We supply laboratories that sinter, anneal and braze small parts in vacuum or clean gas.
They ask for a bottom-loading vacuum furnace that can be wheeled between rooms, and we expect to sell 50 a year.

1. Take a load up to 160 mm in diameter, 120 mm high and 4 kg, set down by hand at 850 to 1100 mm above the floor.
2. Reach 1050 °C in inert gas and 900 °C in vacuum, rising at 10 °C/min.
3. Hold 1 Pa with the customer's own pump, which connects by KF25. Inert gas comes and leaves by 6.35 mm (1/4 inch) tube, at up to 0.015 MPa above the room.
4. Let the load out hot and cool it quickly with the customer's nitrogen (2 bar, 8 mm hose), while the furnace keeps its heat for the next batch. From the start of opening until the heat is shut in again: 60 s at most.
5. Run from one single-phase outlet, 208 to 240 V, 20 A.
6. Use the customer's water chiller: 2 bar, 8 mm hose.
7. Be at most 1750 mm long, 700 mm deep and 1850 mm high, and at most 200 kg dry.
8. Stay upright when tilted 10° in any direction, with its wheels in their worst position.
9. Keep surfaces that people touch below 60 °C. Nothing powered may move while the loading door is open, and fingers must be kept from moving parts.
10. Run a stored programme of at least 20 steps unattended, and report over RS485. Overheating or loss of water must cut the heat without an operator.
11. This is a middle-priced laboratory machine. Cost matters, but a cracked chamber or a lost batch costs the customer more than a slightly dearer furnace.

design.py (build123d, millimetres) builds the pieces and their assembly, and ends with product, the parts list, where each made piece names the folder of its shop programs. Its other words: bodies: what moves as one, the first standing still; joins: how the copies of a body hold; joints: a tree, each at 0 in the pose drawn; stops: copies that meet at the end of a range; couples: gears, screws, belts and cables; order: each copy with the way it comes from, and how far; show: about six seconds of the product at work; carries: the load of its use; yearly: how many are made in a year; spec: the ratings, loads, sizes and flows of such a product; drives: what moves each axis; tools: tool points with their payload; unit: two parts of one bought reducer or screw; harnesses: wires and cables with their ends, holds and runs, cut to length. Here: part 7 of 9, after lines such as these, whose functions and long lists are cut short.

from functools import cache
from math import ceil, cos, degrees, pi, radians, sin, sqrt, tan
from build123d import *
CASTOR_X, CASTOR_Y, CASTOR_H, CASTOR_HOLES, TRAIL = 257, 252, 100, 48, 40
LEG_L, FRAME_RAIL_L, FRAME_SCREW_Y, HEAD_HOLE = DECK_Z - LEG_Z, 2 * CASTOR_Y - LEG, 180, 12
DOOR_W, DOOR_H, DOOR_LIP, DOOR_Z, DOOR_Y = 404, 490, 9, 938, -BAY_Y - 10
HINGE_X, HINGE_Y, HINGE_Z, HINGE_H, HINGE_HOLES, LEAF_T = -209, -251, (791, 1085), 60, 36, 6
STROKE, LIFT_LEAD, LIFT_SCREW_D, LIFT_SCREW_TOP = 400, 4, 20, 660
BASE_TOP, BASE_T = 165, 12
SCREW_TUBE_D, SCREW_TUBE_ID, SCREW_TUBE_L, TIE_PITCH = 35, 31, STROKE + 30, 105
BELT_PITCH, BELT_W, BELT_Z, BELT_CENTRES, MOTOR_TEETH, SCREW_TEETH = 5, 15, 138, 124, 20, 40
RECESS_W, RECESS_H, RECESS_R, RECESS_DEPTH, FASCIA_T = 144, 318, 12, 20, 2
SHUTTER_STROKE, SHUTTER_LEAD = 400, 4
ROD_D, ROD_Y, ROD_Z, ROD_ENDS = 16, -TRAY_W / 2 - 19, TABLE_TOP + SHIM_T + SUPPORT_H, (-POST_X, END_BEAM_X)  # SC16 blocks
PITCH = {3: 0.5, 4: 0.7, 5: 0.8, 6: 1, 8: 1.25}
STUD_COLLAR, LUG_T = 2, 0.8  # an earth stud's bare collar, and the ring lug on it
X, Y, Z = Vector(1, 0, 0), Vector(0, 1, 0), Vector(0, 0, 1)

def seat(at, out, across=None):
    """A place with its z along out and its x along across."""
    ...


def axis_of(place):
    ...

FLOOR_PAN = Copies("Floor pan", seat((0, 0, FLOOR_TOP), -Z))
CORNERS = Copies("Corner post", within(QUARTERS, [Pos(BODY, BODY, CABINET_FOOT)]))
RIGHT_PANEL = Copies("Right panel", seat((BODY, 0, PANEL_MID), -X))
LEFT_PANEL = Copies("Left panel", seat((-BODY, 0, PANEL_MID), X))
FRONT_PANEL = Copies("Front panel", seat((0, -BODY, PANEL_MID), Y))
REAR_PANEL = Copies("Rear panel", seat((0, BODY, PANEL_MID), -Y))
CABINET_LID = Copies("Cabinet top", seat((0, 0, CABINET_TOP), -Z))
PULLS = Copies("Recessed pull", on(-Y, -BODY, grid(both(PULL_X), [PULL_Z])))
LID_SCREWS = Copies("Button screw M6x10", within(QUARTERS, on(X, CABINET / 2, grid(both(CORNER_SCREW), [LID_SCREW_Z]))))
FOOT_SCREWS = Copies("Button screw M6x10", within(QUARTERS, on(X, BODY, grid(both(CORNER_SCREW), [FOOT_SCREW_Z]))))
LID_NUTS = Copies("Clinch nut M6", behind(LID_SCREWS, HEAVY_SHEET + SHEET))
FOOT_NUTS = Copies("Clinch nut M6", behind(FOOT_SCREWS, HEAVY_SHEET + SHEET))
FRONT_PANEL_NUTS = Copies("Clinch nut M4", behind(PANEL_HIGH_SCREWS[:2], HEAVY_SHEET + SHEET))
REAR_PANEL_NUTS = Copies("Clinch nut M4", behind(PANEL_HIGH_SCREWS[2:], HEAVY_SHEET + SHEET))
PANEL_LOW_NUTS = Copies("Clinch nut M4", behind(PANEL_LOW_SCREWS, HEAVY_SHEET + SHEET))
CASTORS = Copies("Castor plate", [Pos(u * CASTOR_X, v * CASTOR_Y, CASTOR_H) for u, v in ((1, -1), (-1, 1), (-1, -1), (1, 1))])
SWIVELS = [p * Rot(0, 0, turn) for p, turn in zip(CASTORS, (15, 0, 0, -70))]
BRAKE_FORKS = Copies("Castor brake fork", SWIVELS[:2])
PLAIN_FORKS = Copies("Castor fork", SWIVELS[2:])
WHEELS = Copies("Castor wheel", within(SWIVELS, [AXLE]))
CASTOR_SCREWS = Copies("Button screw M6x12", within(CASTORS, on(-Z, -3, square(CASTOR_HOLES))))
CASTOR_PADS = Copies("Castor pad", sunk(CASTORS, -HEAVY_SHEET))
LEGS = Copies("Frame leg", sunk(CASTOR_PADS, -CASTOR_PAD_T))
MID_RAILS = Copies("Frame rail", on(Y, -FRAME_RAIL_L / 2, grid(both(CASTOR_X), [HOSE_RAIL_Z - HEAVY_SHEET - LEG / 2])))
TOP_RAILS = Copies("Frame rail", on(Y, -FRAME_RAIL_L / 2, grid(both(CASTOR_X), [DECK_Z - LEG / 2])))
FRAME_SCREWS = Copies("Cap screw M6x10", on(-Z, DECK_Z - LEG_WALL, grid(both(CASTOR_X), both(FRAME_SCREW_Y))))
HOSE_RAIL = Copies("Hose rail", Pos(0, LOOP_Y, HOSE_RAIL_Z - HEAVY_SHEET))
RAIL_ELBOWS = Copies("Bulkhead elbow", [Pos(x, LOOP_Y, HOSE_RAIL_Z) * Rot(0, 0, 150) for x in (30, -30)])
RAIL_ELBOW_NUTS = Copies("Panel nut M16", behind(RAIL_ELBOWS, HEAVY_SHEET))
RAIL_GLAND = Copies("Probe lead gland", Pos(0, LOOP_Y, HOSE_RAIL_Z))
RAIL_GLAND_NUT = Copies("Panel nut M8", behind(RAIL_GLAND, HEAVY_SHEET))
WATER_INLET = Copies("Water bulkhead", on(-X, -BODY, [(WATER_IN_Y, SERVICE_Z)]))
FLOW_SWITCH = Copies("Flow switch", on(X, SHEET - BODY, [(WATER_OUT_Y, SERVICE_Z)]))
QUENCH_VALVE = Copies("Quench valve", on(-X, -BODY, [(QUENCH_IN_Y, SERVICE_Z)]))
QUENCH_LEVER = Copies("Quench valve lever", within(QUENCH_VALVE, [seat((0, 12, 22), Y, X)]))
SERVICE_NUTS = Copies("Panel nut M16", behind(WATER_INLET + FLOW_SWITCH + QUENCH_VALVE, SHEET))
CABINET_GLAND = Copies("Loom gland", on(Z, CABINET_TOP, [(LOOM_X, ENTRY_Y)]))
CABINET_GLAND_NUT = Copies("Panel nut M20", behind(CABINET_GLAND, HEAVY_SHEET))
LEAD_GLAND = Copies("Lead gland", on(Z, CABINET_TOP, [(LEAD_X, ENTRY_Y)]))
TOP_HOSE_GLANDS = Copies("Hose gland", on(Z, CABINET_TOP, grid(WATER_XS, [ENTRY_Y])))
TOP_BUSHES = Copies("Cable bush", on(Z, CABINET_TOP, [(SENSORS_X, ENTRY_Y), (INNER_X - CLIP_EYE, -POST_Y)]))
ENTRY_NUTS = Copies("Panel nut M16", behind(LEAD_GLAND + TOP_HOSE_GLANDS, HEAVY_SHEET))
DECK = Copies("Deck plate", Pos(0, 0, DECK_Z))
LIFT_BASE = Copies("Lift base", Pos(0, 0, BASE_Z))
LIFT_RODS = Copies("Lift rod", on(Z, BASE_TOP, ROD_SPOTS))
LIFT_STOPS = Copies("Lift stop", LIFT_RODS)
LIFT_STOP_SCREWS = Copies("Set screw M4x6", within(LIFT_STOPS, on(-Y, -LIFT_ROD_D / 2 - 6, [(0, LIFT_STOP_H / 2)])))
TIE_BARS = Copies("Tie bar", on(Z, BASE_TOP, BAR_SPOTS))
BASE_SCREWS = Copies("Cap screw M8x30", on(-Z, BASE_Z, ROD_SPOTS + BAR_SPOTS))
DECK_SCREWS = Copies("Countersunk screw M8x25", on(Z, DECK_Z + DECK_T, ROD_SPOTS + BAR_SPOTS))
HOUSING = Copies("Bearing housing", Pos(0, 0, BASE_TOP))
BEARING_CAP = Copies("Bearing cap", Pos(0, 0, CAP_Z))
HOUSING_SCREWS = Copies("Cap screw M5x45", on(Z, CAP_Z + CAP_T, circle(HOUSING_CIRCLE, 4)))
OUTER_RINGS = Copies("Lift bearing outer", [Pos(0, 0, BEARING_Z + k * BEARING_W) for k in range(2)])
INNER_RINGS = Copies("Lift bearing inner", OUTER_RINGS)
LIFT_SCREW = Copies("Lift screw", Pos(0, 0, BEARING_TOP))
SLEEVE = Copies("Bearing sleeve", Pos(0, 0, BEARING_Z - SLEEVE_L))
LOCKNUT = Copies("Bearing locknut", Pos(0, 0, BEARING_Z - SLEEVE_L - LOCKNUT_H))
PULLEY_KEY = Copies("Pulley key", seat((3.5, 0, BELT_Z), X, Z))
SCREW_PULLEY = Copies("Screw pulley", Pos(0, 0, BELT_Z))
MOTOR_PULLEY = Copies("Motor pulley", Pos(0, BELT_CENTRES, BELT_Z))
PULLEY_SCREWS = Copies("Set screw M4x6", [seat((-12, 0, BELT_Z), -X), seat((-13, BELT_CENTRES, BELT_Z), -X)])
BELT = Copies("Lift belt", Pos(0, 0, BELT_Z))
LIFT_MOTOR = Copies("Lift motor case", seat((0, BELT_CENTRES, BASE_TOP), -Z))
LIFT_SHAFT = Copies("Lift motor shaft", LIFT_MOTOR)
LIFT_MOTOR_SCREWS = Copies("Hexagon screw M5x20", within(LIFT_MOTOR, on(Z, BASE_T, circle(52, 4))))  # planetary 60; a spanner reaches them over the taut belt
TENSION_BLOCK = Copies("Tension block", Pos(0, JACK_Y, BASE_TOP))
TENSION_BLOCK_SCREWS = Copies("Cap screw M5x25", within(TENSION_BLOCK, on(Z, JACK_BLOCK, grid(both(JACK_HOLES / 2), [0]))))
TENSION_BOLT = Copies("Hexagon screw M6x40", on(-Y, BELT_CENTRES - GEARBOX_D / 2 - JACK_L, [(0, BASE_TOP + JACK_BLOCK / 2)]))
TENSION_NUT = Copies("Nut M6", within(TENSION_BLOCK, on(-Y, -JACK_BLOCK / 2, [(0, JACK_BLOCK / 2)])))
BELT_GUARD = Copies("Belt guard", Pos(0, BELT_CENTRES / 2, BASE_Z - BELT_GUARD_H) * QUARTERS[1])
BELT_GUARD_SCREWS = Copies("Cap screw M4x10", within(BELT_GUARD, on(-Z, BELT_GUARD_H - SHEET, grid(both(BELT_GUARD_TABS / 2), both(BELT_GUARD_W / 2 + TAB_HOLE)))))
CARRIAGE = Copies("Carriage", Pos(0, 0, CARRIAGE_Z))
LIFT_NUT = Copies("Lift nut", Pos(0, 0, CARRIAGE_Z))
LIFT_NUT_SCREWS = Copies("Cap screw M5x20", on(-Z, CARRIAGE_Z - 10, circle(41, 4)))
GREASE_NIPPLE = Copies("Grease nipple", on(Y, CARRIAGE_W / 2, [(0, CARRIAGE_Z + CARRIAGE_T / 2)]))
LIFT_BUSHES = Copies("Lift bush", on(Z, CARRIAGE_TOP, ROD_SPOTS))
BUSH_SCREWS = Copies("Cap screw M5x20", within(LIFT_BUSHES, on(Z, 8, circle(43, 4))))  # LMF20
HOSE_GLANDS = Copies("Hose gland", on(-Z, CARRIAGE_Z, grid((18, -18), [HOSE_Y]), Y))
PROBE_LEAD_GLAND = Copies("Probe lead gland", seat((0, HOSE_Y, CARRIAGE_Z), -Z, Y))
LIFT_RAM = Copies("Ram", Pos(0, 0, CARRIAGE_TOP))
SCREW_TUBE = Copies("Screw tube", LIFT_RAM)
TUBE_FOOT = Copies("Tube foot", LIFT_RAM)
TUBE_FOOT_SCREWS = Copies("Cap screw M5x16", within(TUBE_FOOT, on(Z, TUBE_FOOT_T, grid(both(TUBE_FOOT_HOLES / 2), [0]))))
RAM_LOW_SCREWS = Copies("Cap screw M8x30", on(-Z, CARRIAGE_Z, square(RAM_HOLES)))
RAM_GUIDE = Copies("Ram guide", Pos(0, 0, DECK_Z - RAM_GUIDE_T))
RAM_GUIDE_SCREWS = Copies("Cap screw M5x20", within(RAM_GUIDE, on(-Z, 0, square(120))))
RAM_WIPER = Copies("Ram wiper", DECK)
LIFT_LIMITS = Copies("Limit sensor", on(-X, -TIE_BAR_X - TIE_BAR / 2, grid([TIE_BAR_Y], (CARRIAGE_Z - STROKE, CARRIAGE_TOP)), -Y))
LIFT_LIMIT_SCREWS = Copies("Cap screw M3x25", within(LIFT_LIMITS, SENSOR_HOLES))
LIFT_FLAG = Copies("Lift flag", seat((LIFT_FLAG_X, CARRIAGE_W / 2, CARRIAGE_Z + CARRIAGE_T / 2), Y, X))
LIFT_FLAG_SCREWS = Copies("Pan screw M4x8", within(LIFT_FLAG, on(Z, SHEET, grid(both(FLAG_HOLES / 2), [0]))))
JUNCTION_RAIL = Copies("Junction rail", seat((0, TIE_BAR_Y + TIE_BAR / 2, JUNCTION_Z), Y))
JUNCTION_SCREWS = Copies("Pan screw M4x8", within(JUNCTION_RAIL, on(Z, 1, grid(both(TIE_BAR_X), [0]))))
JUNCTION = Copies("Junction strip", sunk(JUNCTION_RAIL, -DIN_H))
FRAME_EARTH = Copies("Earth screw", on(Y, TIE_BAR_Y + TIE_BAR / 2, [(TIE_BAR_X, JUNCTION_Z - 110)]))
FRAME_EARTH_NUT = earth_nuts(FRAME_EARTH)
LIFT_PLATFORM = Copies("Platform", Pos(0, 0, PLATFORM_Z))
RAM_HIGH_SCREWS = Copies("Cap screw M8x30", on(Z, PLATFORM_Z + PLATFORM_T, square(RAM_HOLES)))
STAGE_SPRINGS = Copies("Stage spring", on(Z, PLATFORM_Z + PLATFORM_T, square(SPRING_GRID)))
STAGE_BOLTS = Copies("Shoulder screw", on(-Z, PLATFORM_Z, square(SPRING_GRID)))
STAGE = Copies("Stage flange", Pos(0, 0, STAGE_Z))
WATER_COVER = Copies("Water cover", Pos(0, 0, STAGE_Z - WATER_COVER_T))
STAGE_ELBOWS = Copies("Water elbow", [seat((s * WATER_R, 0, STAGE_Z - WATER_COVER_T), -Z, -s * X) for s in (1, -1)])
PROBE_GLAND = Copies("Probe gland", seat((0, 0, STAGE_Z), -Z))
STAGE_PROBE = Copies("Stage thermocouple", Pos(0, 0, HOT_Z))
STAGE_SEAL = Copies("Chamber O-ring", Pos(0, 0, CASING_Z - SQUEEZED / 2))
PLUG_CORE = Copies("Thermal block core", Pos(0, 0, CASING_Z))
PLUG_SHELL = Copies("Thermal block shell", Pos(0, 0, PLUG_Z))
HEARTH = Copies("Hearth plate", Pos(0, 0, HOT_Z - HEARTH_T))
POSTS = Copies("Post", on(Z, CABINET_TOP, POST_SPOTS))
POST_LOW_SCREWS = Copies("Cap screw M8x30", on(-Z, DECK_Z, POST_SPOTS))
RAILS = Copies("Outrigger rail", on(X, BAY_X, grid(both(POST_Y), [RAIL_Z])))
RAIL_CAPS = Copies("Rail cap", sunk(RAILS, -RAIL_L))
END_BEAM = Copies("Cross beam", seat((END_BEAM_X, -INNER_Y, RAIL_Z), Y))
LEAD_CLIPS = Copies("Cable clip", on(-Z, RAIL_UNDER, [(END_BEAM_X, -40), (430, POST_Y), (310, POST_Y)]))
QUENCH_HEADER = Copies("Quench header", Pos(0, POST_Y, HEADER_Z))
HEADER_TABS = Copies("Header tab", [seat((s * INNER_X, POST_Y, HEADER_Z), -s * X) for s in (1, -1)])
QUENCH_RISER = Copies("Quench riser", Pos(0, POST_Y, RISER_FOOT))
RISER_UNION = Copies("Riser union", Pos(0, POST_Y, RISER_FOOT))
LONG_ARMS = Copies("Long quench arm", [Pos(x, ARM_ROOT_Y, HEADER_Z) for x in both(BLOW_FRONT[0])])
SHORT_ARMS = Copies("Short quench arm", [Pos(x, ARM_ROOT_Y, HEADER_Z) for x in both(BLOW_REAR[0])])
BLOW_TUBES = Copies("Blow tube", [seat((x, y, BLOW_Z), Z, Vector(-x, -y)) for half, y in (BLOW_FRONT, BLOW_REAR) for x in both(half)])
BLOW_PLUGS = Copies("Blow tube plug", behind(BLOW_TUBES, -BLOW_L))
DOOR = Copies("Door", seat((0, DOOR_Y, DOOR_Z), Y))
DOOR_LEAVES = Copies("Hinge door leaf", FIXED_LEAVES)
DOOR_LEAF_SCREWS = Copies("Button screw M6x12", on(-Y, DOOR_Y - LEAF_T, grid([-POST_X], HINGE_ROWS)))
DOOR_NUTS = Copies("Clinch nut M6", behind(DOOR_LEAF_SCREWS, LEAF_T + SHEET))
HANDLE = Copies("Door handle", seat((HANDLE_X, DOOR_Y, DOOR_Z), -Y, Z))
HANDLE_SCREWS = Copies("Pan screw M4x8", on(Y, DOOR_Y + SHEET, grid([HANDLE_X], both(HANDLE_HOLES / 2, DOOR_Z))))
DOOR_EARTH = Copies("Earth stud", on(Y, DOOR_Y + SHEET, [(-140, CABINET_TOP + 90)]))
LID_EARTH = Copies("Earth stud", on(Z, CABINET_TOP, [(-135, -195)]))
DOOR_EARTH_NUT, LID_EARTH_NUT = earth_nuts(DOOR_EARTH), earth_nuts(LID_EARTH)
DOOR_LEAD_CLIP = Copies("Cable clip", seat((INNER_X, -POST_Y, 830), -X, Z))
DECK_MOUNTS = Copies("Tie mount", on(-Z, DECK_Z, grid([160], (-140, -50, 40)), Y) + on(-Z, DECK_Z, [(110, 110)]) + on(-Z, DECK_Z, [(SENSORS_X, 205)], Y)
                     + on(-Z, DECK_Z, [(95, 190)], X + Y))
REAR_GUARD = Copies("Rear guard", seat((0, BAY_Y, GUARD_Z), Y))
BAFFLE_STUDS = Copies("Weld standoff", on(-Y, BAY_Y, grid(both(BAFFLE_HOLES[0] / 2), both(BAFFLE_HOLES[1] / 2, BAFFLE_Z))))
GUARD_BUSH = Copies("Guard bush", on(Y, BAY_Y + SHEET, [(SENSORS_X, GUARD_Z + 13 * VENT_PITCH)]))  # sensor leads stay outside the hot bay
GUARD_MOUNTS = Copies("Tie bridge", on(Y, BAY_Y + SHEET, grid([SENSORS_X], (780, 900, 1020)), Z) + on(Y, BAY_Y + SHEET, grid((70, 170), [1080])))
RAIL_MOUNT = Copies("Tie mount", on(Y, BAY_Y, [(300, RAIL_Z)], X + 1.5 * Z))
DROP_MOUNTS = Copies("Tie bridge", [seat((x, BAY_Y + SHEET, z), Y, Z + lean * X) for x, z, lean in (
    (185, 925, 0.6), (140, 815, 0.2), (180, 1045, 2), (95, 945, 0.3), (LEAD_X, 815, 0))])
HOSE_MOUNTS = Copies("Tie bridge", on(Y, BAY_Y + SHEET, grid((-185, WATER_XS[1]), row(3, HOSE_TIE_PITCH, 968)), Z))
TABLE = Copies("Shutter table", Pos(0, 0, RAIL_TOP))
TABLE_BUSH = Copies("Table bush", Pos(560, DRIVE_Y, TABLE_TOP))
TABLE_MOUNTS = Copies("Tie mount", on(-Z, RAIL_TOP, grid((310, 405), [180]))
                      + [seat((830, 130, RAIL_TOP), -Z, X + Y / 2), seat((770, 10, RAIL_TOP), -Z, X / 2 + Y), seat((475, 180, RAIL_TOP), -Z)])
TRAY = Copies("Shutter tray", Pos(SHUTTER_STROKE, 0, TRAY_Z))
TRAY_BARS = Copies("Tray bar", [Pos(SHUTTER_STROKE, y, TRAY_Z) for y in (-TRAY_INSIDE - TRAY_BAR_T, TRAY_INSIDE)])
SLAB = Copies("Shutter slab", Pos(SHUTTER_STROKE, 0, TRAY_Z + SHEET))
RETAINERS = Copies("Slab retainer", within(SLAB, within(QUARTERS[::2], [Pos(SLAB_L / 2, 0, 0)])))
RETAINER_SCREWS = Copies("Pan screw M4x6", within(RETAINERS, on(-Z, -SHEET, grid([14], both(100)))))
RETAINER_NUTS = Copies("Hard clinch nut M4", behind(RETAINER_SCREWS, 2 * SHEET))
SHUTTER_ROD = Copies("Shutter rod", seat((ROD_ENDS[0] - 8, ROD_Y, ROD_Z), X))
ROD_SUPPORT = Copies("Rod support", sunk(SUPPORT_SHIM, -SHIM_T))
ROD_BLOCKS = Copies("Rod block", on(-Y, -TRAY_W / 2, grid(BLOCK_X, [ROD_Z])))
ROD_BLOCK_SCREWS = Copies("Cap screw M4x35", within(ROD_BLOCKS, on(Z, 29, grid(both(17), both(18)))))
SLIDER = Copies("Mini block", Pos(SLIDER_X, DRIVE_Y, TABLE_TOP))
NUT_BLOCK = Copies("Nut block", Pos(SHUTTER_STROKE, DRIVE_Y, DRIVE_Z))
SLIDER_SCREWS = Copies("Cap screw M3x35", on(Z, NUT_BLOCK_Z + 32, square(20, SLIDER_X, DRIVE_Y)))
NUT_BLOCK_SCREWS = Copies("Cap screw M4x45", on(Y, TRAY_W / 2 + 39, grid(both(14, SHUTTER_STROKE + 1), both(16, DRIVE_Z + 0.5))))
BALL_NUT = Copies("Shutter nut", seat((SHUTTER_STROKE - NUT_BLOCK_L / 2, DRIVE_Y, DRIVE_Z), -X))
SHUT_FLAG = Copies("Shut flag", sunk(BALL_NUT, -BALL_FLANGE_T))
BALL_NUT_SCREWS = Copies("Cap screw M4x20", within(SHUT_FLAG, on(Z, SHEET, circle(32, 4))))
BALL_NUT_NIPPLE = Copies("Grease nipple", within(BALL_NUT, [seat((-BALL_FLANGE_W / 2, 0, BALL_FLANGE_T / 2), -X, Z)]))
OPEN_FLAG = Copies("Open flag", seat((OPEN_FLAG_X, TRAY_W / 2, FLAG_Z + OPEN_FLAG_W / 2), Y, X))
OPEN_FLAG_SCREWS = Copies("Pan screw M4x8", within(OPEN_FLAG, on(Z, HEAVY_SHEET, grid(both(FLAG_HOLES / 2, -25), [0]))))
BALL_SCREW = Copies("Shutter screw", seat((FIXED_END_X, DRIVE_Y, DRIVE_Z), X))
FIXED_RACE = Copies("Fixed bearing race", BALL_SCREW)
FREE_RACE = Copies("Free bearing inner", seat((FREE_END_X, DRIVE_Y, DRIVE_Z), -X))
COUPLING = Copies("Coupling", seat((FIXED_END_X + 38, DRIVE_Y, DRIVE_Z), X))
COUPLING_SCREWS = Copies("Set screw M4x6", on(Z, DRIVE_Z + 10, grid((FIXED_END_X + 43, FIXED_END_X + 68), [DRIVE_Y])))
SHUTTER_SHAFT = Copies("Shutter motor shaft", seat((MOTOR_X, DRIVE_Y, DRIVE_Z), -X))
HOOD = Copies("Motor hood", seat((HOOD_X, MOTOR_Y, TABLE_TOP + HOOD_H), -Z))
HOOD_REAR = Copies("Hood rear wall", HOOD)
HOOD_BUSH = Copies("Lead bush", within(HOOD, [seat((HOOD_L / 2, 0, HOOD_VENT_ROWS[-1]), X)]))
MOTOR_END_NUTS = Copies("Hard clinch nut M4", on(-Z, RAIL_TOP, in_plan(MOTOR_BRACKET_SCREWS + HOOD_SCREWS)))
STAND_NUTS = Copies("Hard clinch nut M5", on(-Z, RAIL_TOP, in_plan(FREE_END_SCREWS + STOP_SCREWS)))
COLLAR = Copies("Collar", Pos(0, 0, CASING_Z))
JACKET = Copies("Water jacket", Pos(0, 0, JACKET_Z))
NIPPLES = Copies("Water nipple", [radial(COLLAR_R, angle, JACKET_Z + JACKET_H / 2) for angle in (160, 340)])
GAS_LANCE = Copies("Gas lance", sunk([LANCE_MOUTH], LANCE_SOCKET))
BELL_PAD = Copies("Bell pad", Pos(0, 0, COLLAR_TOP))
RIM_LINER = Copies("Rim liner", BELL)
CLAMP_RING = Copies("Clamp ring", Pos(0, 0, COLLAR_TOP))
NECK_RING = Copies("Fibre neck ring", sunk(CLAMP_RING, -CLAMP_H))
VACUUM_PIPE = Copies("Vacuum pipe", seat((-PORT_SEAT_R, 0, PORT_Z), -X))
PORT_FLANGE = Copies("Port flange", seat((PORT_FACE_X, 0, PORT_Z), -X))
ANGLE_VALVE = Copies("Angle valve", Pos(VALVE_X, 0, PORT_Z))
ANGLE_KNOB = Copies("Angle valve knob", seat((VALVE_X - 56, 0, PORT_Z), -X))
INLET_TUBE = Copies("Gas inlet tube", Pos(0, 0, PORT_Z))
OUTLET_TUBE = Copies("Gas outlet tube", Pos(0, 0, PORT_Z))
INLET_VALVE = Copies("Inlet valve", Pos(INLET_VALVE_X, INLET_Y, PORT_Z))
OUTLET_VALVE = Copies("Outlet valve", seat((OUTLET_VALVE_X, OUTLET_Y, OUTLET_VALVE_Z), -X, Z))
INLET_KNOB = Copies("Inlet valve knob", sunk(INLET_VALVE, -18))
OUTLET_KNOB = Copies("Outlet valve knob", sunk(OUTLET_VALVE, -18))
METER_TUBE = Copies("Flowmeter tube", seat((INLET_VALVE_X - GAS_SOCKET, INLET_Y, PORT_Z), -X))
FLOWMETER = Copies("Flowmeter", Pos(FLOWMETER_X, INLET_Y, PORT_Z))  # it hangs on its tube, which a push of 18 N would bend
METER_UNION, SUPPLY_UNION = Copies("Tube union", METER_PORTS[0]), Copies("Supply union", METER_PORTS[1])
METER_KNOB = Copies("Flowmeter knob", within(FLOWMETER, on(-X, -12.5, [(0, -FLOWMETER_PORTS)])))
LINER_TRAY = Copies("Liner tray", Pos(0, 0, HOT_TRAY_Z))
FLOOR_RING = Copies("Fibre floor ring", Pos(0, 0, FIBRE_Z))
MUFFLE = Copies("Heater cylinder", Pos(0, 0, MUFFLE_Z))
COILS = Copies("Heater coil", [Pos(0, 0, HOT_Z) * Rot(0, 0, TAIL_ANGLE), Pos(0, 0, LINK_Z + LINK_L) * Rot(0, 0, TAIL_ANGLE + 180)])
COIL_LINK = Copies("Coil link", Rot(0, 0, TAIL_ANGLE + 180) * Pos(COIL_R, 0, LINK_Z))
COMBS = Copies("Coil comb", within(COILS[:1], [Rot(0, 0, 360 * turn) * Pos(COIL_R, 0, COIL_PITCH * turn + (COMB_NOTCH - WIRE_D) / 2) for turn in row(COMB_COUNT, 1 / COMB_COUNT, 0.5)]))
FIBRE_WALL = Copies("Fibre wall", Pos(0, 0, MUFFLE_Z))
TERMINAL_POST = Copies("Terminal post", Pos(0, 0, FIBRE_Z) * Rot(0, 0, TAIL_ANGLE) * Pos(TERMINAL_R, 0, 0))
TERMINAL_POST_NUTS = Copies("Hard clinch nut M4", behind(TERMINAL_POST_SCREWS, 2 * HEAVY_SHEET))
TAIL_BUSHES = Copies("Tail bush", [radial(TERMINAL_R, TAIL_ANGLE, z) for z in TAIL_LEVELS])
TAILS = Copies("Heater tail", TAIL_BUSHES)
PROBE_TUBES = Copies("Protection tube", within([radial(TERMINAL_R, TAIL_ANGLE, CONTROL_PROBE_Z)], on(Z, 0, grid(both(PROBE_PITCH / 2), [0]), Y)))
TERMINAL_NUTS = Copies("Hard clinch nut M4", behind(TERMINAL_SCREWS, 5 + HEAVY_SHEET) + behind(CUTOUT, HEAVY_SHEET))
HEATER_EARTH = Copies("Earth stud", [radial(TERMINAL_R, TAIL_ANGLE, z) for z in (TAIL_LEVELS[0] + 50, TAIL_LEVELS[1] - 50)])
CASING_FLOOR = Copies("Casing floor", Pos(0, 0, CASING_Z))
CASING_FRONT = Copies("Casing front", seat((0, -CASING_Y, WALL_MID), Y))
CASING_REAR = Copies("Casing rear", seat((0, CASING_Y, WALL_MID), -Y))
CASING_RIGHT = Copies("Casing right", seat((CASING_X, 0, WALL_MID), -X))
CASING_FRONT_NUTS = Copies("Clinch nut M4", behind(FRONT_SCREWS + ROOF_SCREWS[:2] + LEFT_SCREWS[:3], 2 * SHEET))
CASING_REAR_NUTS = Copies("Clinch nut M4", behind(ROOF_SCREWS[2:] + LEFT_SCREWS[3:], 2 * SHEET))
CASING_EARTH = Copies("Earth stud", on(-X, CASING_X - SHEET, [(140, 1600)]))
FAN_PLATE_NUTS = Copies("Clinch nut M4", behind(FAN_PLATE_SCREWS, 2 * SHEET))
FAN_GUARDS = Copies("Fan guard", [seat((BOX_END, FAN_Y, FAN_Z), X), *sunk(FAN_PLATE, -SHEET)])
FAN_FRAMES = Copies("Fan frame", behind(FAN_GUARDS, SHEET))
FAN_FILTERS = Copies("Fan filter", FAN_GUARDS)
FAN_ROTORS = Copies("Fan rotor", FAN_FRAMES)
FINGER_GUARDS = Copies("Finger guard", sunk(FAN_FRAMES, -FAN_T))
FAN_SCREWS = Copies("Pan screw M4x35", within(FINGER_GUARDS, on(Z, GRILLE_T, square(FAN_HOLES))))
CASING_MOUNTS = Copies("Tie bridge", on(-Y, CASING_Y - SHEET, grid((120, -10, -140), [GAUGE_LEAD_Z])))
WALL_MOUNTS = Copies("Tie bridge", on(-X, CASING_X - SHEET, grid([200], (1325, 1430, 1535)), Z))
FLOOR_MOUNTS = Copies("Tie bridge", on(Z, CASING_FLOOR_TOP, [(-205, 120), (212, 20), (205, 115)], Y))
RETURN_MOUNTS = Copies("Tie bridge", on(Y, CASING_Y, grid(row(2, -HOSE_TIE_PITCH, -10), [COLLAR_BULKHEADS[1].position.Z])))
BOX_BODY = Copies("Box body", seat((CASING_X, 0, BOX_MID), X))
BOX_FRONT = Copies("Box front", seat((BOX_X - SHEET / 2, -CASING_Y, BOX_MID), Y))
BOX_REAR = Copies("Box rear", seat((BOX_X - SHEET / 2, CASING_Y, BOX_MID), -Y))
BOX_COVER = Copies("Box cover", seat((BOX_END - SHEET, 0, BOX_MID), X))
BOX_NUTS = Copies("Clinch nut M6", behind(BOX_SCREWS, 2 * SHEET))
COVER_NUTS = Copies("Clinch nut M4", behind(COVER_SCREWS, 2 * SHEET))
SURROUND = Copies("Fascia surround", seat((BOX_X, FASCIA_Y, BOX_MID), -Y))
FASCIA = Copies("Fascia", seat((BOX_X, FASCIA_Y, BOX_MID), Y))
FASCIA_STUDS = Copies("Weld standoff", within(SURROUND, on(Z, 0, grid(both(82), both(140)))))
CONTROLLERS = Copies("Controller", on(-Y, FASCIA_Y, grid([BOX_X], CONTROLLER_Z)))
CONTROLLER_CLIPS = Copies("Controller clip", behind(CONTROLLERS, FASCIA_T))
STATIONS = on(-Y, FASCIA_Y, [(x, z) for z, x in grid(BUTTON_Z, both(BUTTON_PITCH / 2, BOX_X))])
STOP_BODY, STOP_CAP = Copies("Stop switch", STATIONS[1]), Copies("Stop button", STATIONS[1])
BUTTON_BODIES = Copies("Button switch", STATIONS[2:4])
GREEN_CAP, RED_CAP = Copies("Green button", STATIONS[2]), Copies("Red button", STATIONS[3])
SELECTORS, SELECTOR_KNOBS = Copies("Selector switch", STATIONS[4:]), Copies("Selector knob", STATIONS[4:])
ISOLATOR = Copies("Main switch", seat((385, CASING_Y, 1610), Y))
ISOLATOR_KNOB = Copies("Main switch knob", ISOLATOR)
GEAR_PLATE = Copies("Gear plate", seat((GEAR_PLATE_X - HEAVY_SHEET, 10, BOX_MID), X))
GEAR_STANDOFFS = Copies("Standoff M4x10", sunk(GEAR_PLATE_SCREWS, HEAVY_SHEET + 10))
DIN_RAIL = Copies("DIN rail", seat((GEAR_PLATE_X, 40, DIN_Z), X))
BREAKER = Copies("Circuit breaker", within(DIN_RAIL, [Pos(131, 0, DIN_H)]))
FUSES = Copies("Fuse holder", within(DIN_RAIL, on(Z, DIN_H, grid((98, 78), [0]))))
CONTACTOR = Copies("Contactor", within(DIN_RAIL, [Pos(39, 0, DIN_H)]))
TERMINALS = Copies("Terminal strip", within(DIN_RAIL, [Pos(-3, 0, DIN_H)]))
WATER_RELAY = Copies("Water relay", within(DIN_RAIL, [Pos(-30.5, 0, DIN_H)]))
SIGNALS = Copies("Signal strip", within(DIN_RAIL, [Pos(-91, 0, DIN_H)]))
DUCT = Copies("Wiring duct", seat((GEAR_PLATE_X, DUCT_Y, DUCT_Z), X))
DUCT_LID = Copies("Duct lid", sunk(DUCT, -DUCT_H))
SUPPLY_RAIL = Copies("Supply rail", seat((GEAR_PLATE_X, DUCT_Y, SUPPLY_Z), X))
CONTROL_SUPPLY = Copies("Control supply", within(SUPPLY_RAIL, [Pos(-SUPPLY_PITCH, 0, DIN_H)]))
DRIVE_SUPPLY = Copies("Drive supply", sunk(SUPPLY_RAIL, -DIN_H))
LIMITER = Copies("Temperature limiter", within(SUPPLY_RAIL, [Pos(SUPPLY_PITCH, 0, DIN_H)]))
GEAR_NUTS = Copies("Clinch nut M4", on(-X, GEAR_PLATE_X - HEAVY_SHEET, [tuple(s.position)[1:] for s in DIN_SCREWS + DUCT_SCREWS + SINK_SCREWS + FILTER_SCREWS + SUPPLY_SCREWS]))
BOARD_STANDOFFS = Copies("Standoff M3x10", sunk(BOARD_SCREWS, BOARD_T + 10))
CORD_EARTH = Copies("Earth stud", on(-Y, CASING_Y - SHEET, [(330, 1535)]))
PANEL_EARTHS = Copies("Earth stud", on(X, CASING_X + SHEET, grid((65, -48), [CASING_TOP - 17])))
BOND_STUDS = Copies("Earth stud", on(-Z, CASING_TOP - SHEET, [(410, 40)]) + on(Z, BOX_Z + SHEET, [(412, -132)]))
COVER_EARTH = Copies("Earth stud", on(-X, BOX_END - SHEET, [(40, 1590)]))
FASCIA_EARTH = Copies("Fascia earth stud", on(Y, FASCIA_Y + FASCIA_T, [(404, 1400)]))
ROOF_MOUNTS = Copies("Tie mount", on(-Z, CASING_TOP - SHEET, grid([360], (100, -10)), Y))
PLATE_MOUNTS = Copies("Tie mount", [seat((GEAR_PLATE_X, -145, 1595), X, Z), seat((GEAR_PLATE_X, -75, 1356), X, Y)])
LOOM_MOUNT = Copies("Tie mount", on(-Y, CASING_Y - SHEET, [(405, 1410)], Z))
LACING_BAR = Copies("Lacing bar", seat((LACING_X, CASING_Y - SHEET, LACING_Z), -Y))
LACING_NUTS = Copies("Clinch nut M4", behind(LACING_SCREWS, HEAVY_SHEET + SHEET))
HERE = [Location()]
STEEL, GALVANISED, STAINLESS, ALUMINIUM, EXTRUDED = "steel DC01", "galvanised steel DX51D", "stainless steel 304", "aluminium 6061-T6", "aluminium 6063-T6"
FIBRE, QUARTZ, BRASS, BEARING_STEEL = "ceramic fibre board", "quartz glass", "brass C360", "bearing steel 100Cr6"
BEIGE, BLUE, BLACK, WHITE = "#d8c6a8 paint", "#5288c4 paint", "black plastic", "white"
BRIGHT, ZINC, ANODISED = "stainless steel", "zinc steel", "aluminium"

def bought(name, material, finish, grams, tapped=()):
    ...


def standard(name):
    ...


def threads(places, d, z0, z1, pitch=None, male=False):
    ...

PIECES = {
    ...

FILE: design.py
    "Control supply": bought("clip-on regulated power supply 230 V to 24 V 1.3 A, class II", "PC-ABS V0", "dark grey plastic", 150),
    "Temperature limiter": bought("clip-on latching temperature limiter 230 V 3 W, type K, set to 1230 C, with a cut-out input, contact 230 V 3 A", "PC-ABS V0", "light grey plastic", 160),
    "Mains filter": bought("mains filter 250 V 20 A", STEEL, "nickel", 180),
    "Tie mount": bought("self-adhesive cable tie mount 19 x 19", "PA6", "white plastic", 1),
    "Tie bridge": bought("weld-on steel cable tie mount 19 x 19, with an ETFE tie", STEEL, BEIGE, 5),
    # Fasteners
    "Weld standoff": bought("weld standoff 8 x 20, M4", "mild steel S235", BEIGE, 6, threads(HERE, 4, 0, RECESS_DEPTH)),
    "Standoff M4x10": standard("STANDOFF M4x10"),
    "Standoff M3x10": standard("STANDOFF M3x10"),
    "Clinch nut M4": standard("CLINCH M4"),
    "Clinch nut M6": standard("CLINCH M6"),
    "Hard clinch nut M4": bought("self-clinching nut M4, hardened, for stainless sheet", "stainless steel 17-4PH", BRIGHT, 0.6, threads(HERE, 4, 2, -0.9)),
    "Hard clinch nut M5": bought("self-clinching nut M5, hardened, for stainless sheet", "stainless steel 17-4PH", BRIGHT, 0.7, threads(HERE, 5, 2, -0.9)),
    "Nut M6": standard("ISO4032 M6"),
    "Earth stud": bought("earth weld stud M4 x 12 with collar", "mild steel S235", "copper", 2, threads(HERE, 4, STUD_COLLAR, 12, male=True)),
    "Fascia earth stud": bought("aluminium earth weld stud M4 x 12 with collar", "aluminium 5052-H32", "aluminium", 0.7, threads(HERE, 4, STUD_COLLAR, 12, male=True)),
    "Earth screw": bought("screw-in earth stud M4 with collar", BRASS, "nickel", 3, threads(HERE, 4, 0, -8, male=True) + threads(HERE, 4, STUD_COLLAR, 12, male=True)),
    "Flange nut M4": bought("serrated flange nut DIN 6923 M4", "mild steel S235", ZINC, 1, threads(HERE, 4, 0, 4.5)),
    "Hexagon screw M5x20": standard("ISO4017 M5x20"),
    "Hexagon screw M6x40": standard("ISO4017 M6x40"),
    "Panel nut M8": bought("panel nut M8x1.25", BRASS, "nickel", 1, threads(HERE, 8, 0, 3)),
    "Panel nut M16": bought("panel nut M16x1.5", BRASS, "nickel", 6, threads(HERE, 16, 0, 5, 1.5)),
    "Panel nut M20": bought("panel nut M20x1.5", "PA6", BLACK, 2, threads(HERE, 20, 0, 5, 1.5)),
    "Panel nut M22": bought("panel nut M22x1.5", "PA6", BLACK, 2, threads(HERE, 22, 0, 5, 1.5)),
    "Panel nut M25": bought("panel nut M25x1.5", "PA6", BLACK, 2, threads(HERE, 25, 0, 5, 1.5)),
    "Slot nut M4": bought("slot nut I8 M4", "mild steel S235", ZINC, 15, threads(HERE, 4, -3, -11.5)),
    "Slot nut M5": bought("slot nut I8 M5", "mild steel S235", ZINC, 15, threads(HERE, 5, -3, -11.5)),
    "Slot nut M6": bought("slot nut I8 M6", "mild steel S235", ZINC, 14, threads(HERE, 6, -3, -11.5)),
    "Slot nut M8": bought("slot nut I8 M8", "mild steel S235", ZINC, 13, threads(HERE, 8, -3, -11.5)),
    "Button screw M6x10": standard("ISO7380 M6x10"),
    "Button screw M6x12": standard("ISO7380 M6x12"),
    "Button screw M6x20": standard("ISO7380 M6x20"),
    "Button screw M8x16": standard("ISO7380 M8x16"),
    "Cap screw M3x8": standard("ISO4762 M3x8"),
    "Cap screw M3x22": standard("ISO4762 M3x22"),
    "Cap screw M3x25": standard("ISO4762 M3x25"),
    "Cap screw M3x35": standard("ISO4762 M3x35"),
    "Cap screw M4x8": standard("ISO4762 M4x8"),
    "Cap screw M4x10": standard("ISO4762 M4x10"),
    "Cap screw M4x16": standard("ISO4762 M4x16"),
    "Cap screw M4x20": standard("ISO4762 M4x20"),
    "Cap screw M4x35": standard("ISO4762 M4x35"),
    "Cap screw M4x45": standard("ISO4762 M4x45"),
    "Cap screw M4x55": standard("ISO4762 M4x55"),
    "Cap screw M5x16": standard("ISO4762 M5x16"),
    "Cap screw M5x20": standard("ISO4762 M5x20"),
    "Cap screw M5x25": standard("ISO4762 M5x25"),
    "Cap screw M5x30": standard("ISO4762 M5x30"),
    "Cap screw M5x45": standard("ISO4762 M5x45"),
    "Cap screw M6x10": standard("ISO4762 M6x10"),
    "Cap screw M6x35": standard("ISO4762 M6x35"),
    "Cap screw M8x20": standard("ISO4762 M8x20"),
    "Cap screw M8x30": standard("ISO4762 M8x30"),
    "Countersunk screw M8x25": standard("ISO10642 M8x25"),
    "Pan screw M3x6": standard("ISO7045 M3x6"),
    "Pan screw M4x6": standard("ISO7045 M4x6"),
    "Pan screw M4x8": standard("ISO7045 M4x8"),
    "Pan screw M4x10": standard("ISO7045 M4x10"),
    "Pan screw M4x35": standard("ISO7045 M4x35"),
    "Set screw M4x6": standard("ISO4026 M4x6"),
}
for piece_name, entry in PIECES.items():
    if "bought" not in entry:
        entry["folder"] = piece_name.lower().replace(" ", "_")

# ---------------------------------------------------------------- bodies, joins and joints


def names(*rows):
    """The names of rows of copies; a name stands for itself."""
    return [n for r in rows for n in ([r] if isinstance(r, str) else getattr(r, "names", r))]


def joined(kind, these, those):
    """Joins each of these to its share of those, in order."""
    these, those = names(these), names(those)
    return [[a, those[k * len(those) // len(these)], kind] for k, a in enumerate(these)]


def nearest(copies, place):
    return min(zip(copies.names, copies), key=lambda c: (c[1].position - place.position).length)[0]


def joint(name, kind, place, span=None, parent="frame", **more):
    """A joint along the z of a place; its body has the same name."""
    return {"name": name, "type": kind, "on": parent, "moves": name, "at": place.position, "axis": axis_of(place)} | ({"range": span} if span else {}) | more


FORKS = names(BRAKE_FORKS, PLAIN_FORKS)
FANS = ("box fan", "casing fan")
NEEDLE = {"kind": "screw", "span": [0, 1800], "pitch": PITCH[5]}
LATCH, SPRUNG = {"kind": "slide", "span": [-3, 0]}, {"holds_by": "hand"}
PUSH, TURN = LATCH | SPRUNG, {"kind": "hinge", "span": [-45, 45]} | SPRUNG  # lift and shutter run only while a selector is held
CONTROLS = [  # joint, moving copy, its unit's fixed copy, place, motion
    ("vacuum valve", ANGLE_KNOB.names[0], ANGLE_VALVE.names[0], ANGLE_KNOB[0], {"kind": "screw", "span": [0, 2880], "pitch": 1.5}),
    ("gas inlet", INLET_KNOB.names[0], INLET_VALVE.names[0], INLET_KNOB[0], NEEDLE),
    ("gas outlet", OUTLET_KNOB.names[0], OUTLET_VALVE.names[0], OUTLET_KNOB[0], NEEDLE),
    ("gas flow", METER_KNOB.names[0], FLOWMETER.names[0], METER_KNOB[0], NEEDLE),
    ("quench valve", QUENCH_LEVER.names[0], QUENCH_VALVE.names[0], QUENCH_LEVER[0], {"kind": "hinge", "span": [-90, 0]}),
    ("stop button", STOP_CAP.names[0], STOP_BODY.names[0], STATIONS[1], LATCH),
    ("heat on", GREEN_CAP.names[0], BUTTON_BODIES.names[0], STATIONS[2], PUSH),
    ("heat off", RED_CAP.names[0], BUTTON_BODIES.names[1], STATIONS[3], PUSH),
    ("lift selector", SELECTOR_KNOBS.names[0], SELECTORS.names[0], STATIONS[4], TURN),
    ("shutter selector", SELECTOR_KNOBS.names[1], SELECTORS.names[1], STATIONS[5], TURN),
    ("main switch", ISOLATOR_KNOB.names[0], ISOLATOR.names[0], ISOLATOR[0], {"kind": "hinge", "span": [0, 90]}),
]

BODIES = {
    "frame": names(FLOOR_PAN),
    "lift": names(CARRIAGE, LIFT_NUT, LIFT_NUT_SCREWS, GREASE_NIPPLE, LIFT_BUSHES, BUSH_SCREWS, HOSE_GLANDS, PROBE_LEAD_GLAND, SCREW_TUBE, TUBE_FOOT, TUBE_FOOT_SCREWS,
                  LIFT_RAM, RAM_LOW_SCREWS, LIFT_PLATFORM,
                  RAM_HIGH_SCREWS, STAGE_SPRINGS, STAGE_BOLTS, STAGE, WATER_COVER, STAGE_ELBOWS, PROBE_GLAND, STAGE_PROBE, STAGE_SEAL, PLUG_CORE, PLUG_SHELL, HEARTH,
                  LIFT_FLAG, LIFT_FLAG_SCREWS),
    "lift screw": names(LIFT_SCREW, INNER_RINGS, SLEEVE, LOCKNUT, PULLEY_KEY, SCREW_PULLEY, PULLEY_SCREWS.names[0]),
    "lift motor": names(LIFT_SHAFT, MOTOR_PULLEY, PULLEY_SCREWS.names[1]),
    "shutter": names(TRAY, TRAY_BARS, SLAB, RETAINERS, RETAINER_SCREWS, RETAINER_NUTS, ROD_BLOCKS, ROD_BLOCK_SCREWS, NUT_BLOCK, NUT_BLOCK_SCREWS, SLIDER, SLIDER_SCREWS,
                     BALL_NUT, BALL_NUT_SCREWS, BALL_NUT_NIPPLE, SHUT_FLAG, OPEN_FLAG, OPEN_FLAG_SCREWS),
    "shutter screw": names(BALL_SCREW, FIXED_RACE, FREE_RACE, COUPLING, COUPLING_SCREWS, SHUTTER_SHAFT),
    "door": names(DOOR, DOOR_LEAVES, DOOR_LEAF_SCREWS, DOOR_NUTS, HANDLE, HANDLE_SCREWS, DOOR_EARTH, DOOR_EARTH_NUT),
    **{fan: [rotor] for fan, rotor in zip(FANS, FAN_ROTORS.names)},
    **{name: [moving] for name, moving, *_ in CONTROLS},
    **{f"swivel {k + 1}": [fork] for k, fork in enumerate(FORKS)},
    **{f"wheel {k + 1}": [wheel] for k, wheel in enumerate(WHEELS.names)},
}

JOINTS = [
    joint("lift", "slide", CARRIAGE[0], [-STROKE, 0]),
    joint("lift screw", "hinge", INNER_RINGS[1]),
    joint("lift motor", "hinge", Pos(0, BELT_CENTRES, BASE_TOP)),
    joint("shutter", "slide", seat((SHUTTER_STROKE, ROD_Y, ROD_Z), X), [-SHUTTER_STROKE, 0], after={"lift": -STROKE}),
    joint("shutter screw", "hinge", BALL_SCREW[0]),
    joint("door", "hinge", seat((HINGE_X, HINGE_Y, DOOR_Z), -Z), [0, 180], holds_by=["Door switch-1", "Door-1"]),
    *(joint(fan, "hinge", place) for fan, place in zip(FANS, FAN_ROTORS)),
    *(joint(name, place=place, **{"holds_by": [moving, fixed]} | motion) for name, moving, fixed, place, motion in CONTROLS),
    *(joint(f"swivel {k + 1}", "hinge", place) for k, place in enumerate(SWIVELS)),
    *(joint(f"wheel {k + 1}", "hinge", place, parent=f"swivel {k + 1}") for k, place in enumerate(WHEELS)),
]

JOINS = [
    *joined("press", names(FOOT_NUTS, PANEL_LOW_NUTS), FLOOR_PAN), *joined("press", names(MOTOR_END_NUTS, STAND_NUTS), TABLE),
    *joined("press", TERMINAL_NUTS, TERMINAL_POST), *joined("press", TERMINAL_POST_NUTS, LINER_TRAY), *joined("press", LACING_NUTS, LACING_BAR),
    *([n, nearest(CORNERS, p), "press"] for n, p in zip(LID_NUTS.names, LID_NUTS)),
    *joined("press", FRONT_PANEL_NUTS, FRONT_PANEL), *joined("press", REAR_PANEL_NUTS, REAR_PANEL),
    *joined("press", DOOR_NUTS, DOOR), *joined("press", RETAINER_NUTS, RETAINERS), *joined("press", RAIL_CAPS, RAILS),
    *joined("press", CASING_FRONT_NUTS, CASING_FRONT), *joined("press", names(CASING_REAR_NUTS, FAN_PLATE_NUTS), CASING_REAR), *joined("press", BOX_NUTS, CASING_RIGHT),
    *joined("press", COVER_NUTS, names(BOX_FRONT, BOX_REAR)), *joined("press", GEAR_STANDOFFS, BOX_BODY),
    *joined("press", names(BOARD_STANDOFFS, GEAR_NUTS), GEAR_PLATE),
    *joined("press", INNER_RINGS, LIFT_SCREW), *joined("press", names(FIXED_RACE, FREE_RACE), BALL_SCREW),
    *joined("weld", SCREW_TUBE, TUBE_FOOT),
    # Tight TIG welds in stainless steel, and the heater's tails
    *joined("weld", WATER_COVER, STAGE), *joined("weld", names(JACKET, VACUUM_PIPE, INLET_TUBE, OUTLET_TUBE), COLLAR),
    *joined("weld", NIPPLES, JACKET), *joined("weld", PORT_FLANGE, VACUUM_PIPE),
    *joined("weld", names(HEADER_TABS, QUENCH_RISER, LONG_ARMS, SHORT_ARMS), QUENCH_HEADER),
    *joined("weld", BLOW_TUBES, names(LONG_ARMS, SHORT_ARMS)), *joined("weld", BLOW_PLUGS, BLOW_TUBES), *joined("weld", TAILS, COILS), *joined("weld", COILS, COIL_LINK),
    *joined("weld", HOOD_REAR, HOOD),
    # MIG fillets of the cabinet's frame
    *joined("weld", LEGS, CASTOR_PADS), *joined("weld", MID_RAILS, HOSE_RAIL),
    *([n, nearest(LEGS, p * Pos(0, 0, end)), "weld"] for n, p in zip(names(MID_RAILS, TOP_RAILS), MID_RAILS + TOP_RAILS) for end in (0, FRAME_RAIL_L)),
    # Stitch welds in painted steel
    *joined("weld", [CORNERS.names[k] for k in (0, 3, 1, 2)], names(RIGHT_PANEL, LEFT_PANEL)), *joined("weld", CASTOR_PADS, FLOOR_PAN),
    *joined("weld", TRAY_BARS, TRAY),
    *joined("weld", names(CASING_FRONT, CASING_REAR, CASING_RIGHT), CASING_FLOOR), *joined("weld", names(CASING_FRONT, CASING_REAR), CASING_RIGHT),
    *joined("weld", names(BOX_FRONT, BOX_REAR), BOX_BODY), *joined("weld", names(SURROUND, FASCIA_STUDS), BOX_FRONT),
    *joined("crimp", names(INLET_TUBE, METER_TUBE), INLET_VALVE), *joined("crimp", OUTLET_TUBE, OUTLET_VALVE), *joined("crimp", METER_TUBE, METER_UNION),
    *joined("crimp", STAGE_PROBE, PROBE_GLAND), *joined("crimp", QUENCH_RISER, RISER_UNION),

    # Earth studs, standoffs and the tie bridges on warm panels, welded before coating; self-adhesive tie mounts where it stays cool
    *joined("weld", names(DOOR_EARTH, LID_EARTH, CASING_EARTH, CORD_EARTH, COVER_EARTH, FASCIA_EARTH), names(DOOR, CABINET_LID, CASING_RIGHT, BOX_REAR, BOX_COVER, FASCIA)),
    *joined("weld", HEATER_EARTH, TERMINAL_POST), *joined("weld", names(PANEL_EARTHS, BOND_STUDS), BOX_BODY),
    *joined("glue", DECK_MOUNTS, DECK), *joined("glue", TABLE_MOUNTS, TABLE), *joined("weld", names(CASING_MOUNTS, RETURN_MOUNTS), CASING_REAR), *joined("glue", LOOM_MOUNT, BOX_REAR),
    *joined("glue", RAIL_MOUNT, RAILS.names[1:]), *joined("weld", FLOOR_MOUNTS, CASING_FLOOR),
    *joined("weld", WALL_MOUNTS, CASING_RIGHT), *joined("weld", names(GUARD_MOUNTS, DROP_MOUNTS, HOSE_MOUNTS, BAFFLE_STUDS), REAR_GUARD),
    *joined("glue", ROOF_MOUNTS, BOX_BODY), *joined("glue", PLATE_MOUNTS, GEAR_PLATE),
    *joined("glue", names(TAIL_BUSHES, PROBE_TUBES), MUFFLE), *joined("glue", names(MUFFLE, FIBRE_WALL), FLOOR_RING),
    # Not cemented, so that they can grow with the heat
    *([coil, comb, "rests"] for coil in COILS.names for comb in COMBS.names), *joined("rests", COMBS, FLOOR_RING), *joined("rests", GAS_LANCE, COLLAR),
    *joined("rests", names(STAGE_SEAL, PLUG_CORE, PLUG_SHELL), STAGE), *joined("rests", HEARTH, PLUG_SHELL), *joined("rests", RIM_LINER, BELL_PAD), *joined("rests", NECK_RING, CLAMP_RING),
    # Clips and clamps
    *joined("snap", PULLS, FRONT_PANEL), *joined("snap", names(BREAKER, FUSES, CONTACTOR, TERMINALS, WATER_RELAY, SIGNALS), DIN_RAIL), *joined("snap", JUNCTION, JUNCTION_RAIL),
    *joined("snap", names(CONTROL_SUPPLY, DRIVE_SUPPLY, LIMITER), SUPPLY_RAIL),
    *joined("snap", TOP_BUSHES, CABINET_LID), *joined("snap", TABLE_BUSH, TABLE), *joined("snap", GUARD_BUSH, REAR_GUARD), *joined("snap", HOOD_BUSH, HOOD),
    *joined("snap", DUCT_LID, DUCT), *joined("snap", LEAD_CLIPS, names(END_BEAM, RAILS.names[1], RAILS.names[1])), *joined("snap", DOOR_LEAD_CLIP, POSTS.names[2]),
    *joined("clamp", CONTROLLER_CLIPS, CONTROLLERS), *joined("clamp", ROD_SUPPORT, SHUTTER_ROD),
]

# ---------------------------------------------------------------- order of assembly


def put(way, travel, *rows):
    return [{"put": names(*rows), "from": way, "travel": travel}]


def led(path, *rows):
    return [{"put": names(*rows), "path": path}]


def fit(*rows, travel=None, only=slice(None), inward=False):
    """Each copy goes in along its own axis, a screw by its length; those of a row that go the same way share a step."""
    steps = []
    for copies in rows:
        ways = {}
        for name, place in zip(copies.names[only], copies[only]):
            ways.setdefault(tuple(round(-v if inward else v, 6) for v in axis_of(place)), []).append(name)
        length = copies.names[0].rpartition("-")[0].partition("screw M")[2].partition("x")[2]
        steps += [{"put": group, "from": way, "travel": travel or int(length or 4) + 2} for way, group in ways.items()]
    return steps


def singly(copies, travel, *then):
    """One copy a step, along its own axis and then by further moves."""
    return [{"put": [name], "path": [travel * axis_of(place), *then]} for name, place in zip(copies.names, copies)]


def group(name, *steps):
    return [{"group": name, "steps": [s for part in steps for s in part]}]


def panel_path(out):
    """A cabinet panel is offered up low, then raised behind the lid's skirt."""
    return [-27 * Z, 60 * out]


def fan_steps(k):
    out = axis_of(FAN_GUARDS[k])
    return (put(-out, 20, FAN_FRAMES.names[k], FAN_ROTORS.names[k]) + put(out, 20, FAN_FILTERS.names[k]) + put(out, 20, FAN_GUARDS.names[k])
            + put(-out, 10, FINGER_GUARDS.names[k]) + fit(FAN_SCREWS, only=slice(4 * k, 4 * k + 4)))


def side_frame(name, panel, corners):
    nuts = [i for i, p in enumerate(LID_NUTS) if nearest(CORNERS, p) in corners]
    return group(name, put(Z, 10, panel), put(-axis_of(panel[0]), 60, corners), *(fit(LID_NUTS, only=slice(i, i + 1)) for i in nuts))


# Weldments are welded and coated before anything is fitted to them, and an earth nut comes off again for its lug
CABINET_STEPS = [
    put(Z, 10, FLOOR_PAN), put(Z, 10, CASTOR_PADS), put(Z, 10, LEGS), *(put(way, 40, *rails) for way, *rails in zip((-X, X), MID_RAILS.names, TOP_RAILS.names)), put(Z, 10, HOSE_RAIL),
    fit(FOOT_NUTS, PANEL_LOW_NUTS), fit(RAIL_ELBOWS, RAIL_ELBOW_NUTS, RAIL_GLAND, RAIL_GLAND_NUT, travel=25),
    *(put(-Z, 40, *unit) for unit in zip(CASTORS.names, FORKS, WHEELS.names)),
    *(fit(CASTOR_SCREWS, travel=CASTOR_H, only=clear) for clear in (slice(3), slice(4, 14), slice(15, None))),
    *(led([-14 * Z, aside, -80 * Z], CASTOR_SCREWS.names[k]) for k, aside in ((3, 10 * Y), (14, 7 * X + 12 * Y))),
    side_frame("right side", RIGHT_PANEL, CORNERS.names[::3]), put(X, 60, "@right side"),
    side_frame("left side", LEFT_PANEL, CORNERS.names[1:3]), put(-X, 60, "@left side"), fit(FOOT_SCREWS),
]
# The carriage is run on by turning the screw, and the belt is slipped on with the motor slid inward
LIFT_STEPS = [
    group("screw cartridge", put(Z, 10, HOUSING), *(put(Z, 30, *rings) for rings in zip(OUTER_RINGS.names, INNER_RINGS.names)), put(Z, 10, BEARING_CAP),
          put(Z, 80, LIFT_SCREW), put(-Z, 50, SLEEVE), put(-Z, 40, LOCKNUT), fit(PULLEY_KEY)),
    group("screw tube", put(Z, 10, TUBE_FOOT), put(Z, 10, SCREW_TUBE)),
    group("carriage", put(Z, 10, CARRIAGE), put(-Z, 40, LIFT_NUT), fit(LIFT_NUT_SCREWS), put(Z, 40, LIFT_BUSHES), fit(BUSH_SCREWS), put(Z, 20, "@screw tube"), fit(TUBE_FOOT_SCREWS),
          fit(HOSE_GLANDS, PROBE_LEAD_GLAND, GREASE_NIPPLE, travel=12), fit(LIFT_FLAG, LIFT_FLAG_SCREWS), put(Z, SCREW_TUBE_L + 10, LIFT_RAM), fit(RAM_LOW_SCREWS)),
    group("deck", put(Z, 10, DECK), put(-Z, 20, RAM_GUIDE), fit(RAM_GUIDE_SCREWS, DECK_MOUNTS), put(Z, 20, RAM_WIPER)),
    group("tensioner", put(Z, 10, TENSION_BLOCK), fit(TENSION_NUT, TENSION_BOLT)),
    group("cabinet top", put(Z, 10, CABINET_LID), fit(LID_EARTH)),
    group("lift unit", put(Z, 10, LIFT_BASE), put(Z, 50, "@screw cartridge"), fit(HOUSING_SCREWS), put(Z, 50, LIFT_MOTOR, LIFT_SHAFT), fit(LIFT_MOTOR_SCREWS),
          put(-Z, 30, SCREW_PULLEY, MOTOR_PULLEY), fit(PULLEY_SCREWS, travel=28), [{"put": BELT.names, "in_place": "wound"}],
          put(Z, 30, "@tensioner"), fit(TENSION_BLOCK_SCREWS), put(-Z, 40, BELT_GUARD), fit(BELT_GUARD_SCREWS),
          put(Z, 20, LIFT_RODS, TIE_BARS), fit(BASE_SCREWS), put(Z, 510, LIFT_STOPS), fit(LIFT_STOP_SCREWS), put(Z, 90, "@carriage"), put(Z, 480, "@deck"),
          fit(DECK_SCREWS, LIFT_LIMITS, LIFT_LIMIT_SCREWS, JUNCTION_RAIL, JUNCTION_SCREWS, JUNCTION),
          fit(FRAME_EARTH, FRAME_EARTH_NUT, travel=12), put(Z, 480, "@cabinet top"),
          fit(LID_EARTH_NUT, CABINET_GLAND, CABINET_GLAND_NUT, LEAD_GLAND, TOP_HOSE_GLANDS, ENTRY_NUTS, TOP_BUSHES, travel=12), put(Z, 20, POSTS), fit(POST_LOW_SCREWS)),
    put(Z, 580, "@lift unit"), fit(LID_SCREWS),
    *(led([-40 * Z, -place.position.X / 4 * X, place.position.Y * Y], name) for name, place in zip(FRAME_SCREWS.names, FRAME_SCREWS)),
    put(-X, 25, QUENCH_VALVE, QUENCH_LEVER), fit(WATER_INLET, travel=25), singly(FLOW_SWITCH, 80, 200 * Y), singly(SERVICE_NUTS, 60),
]
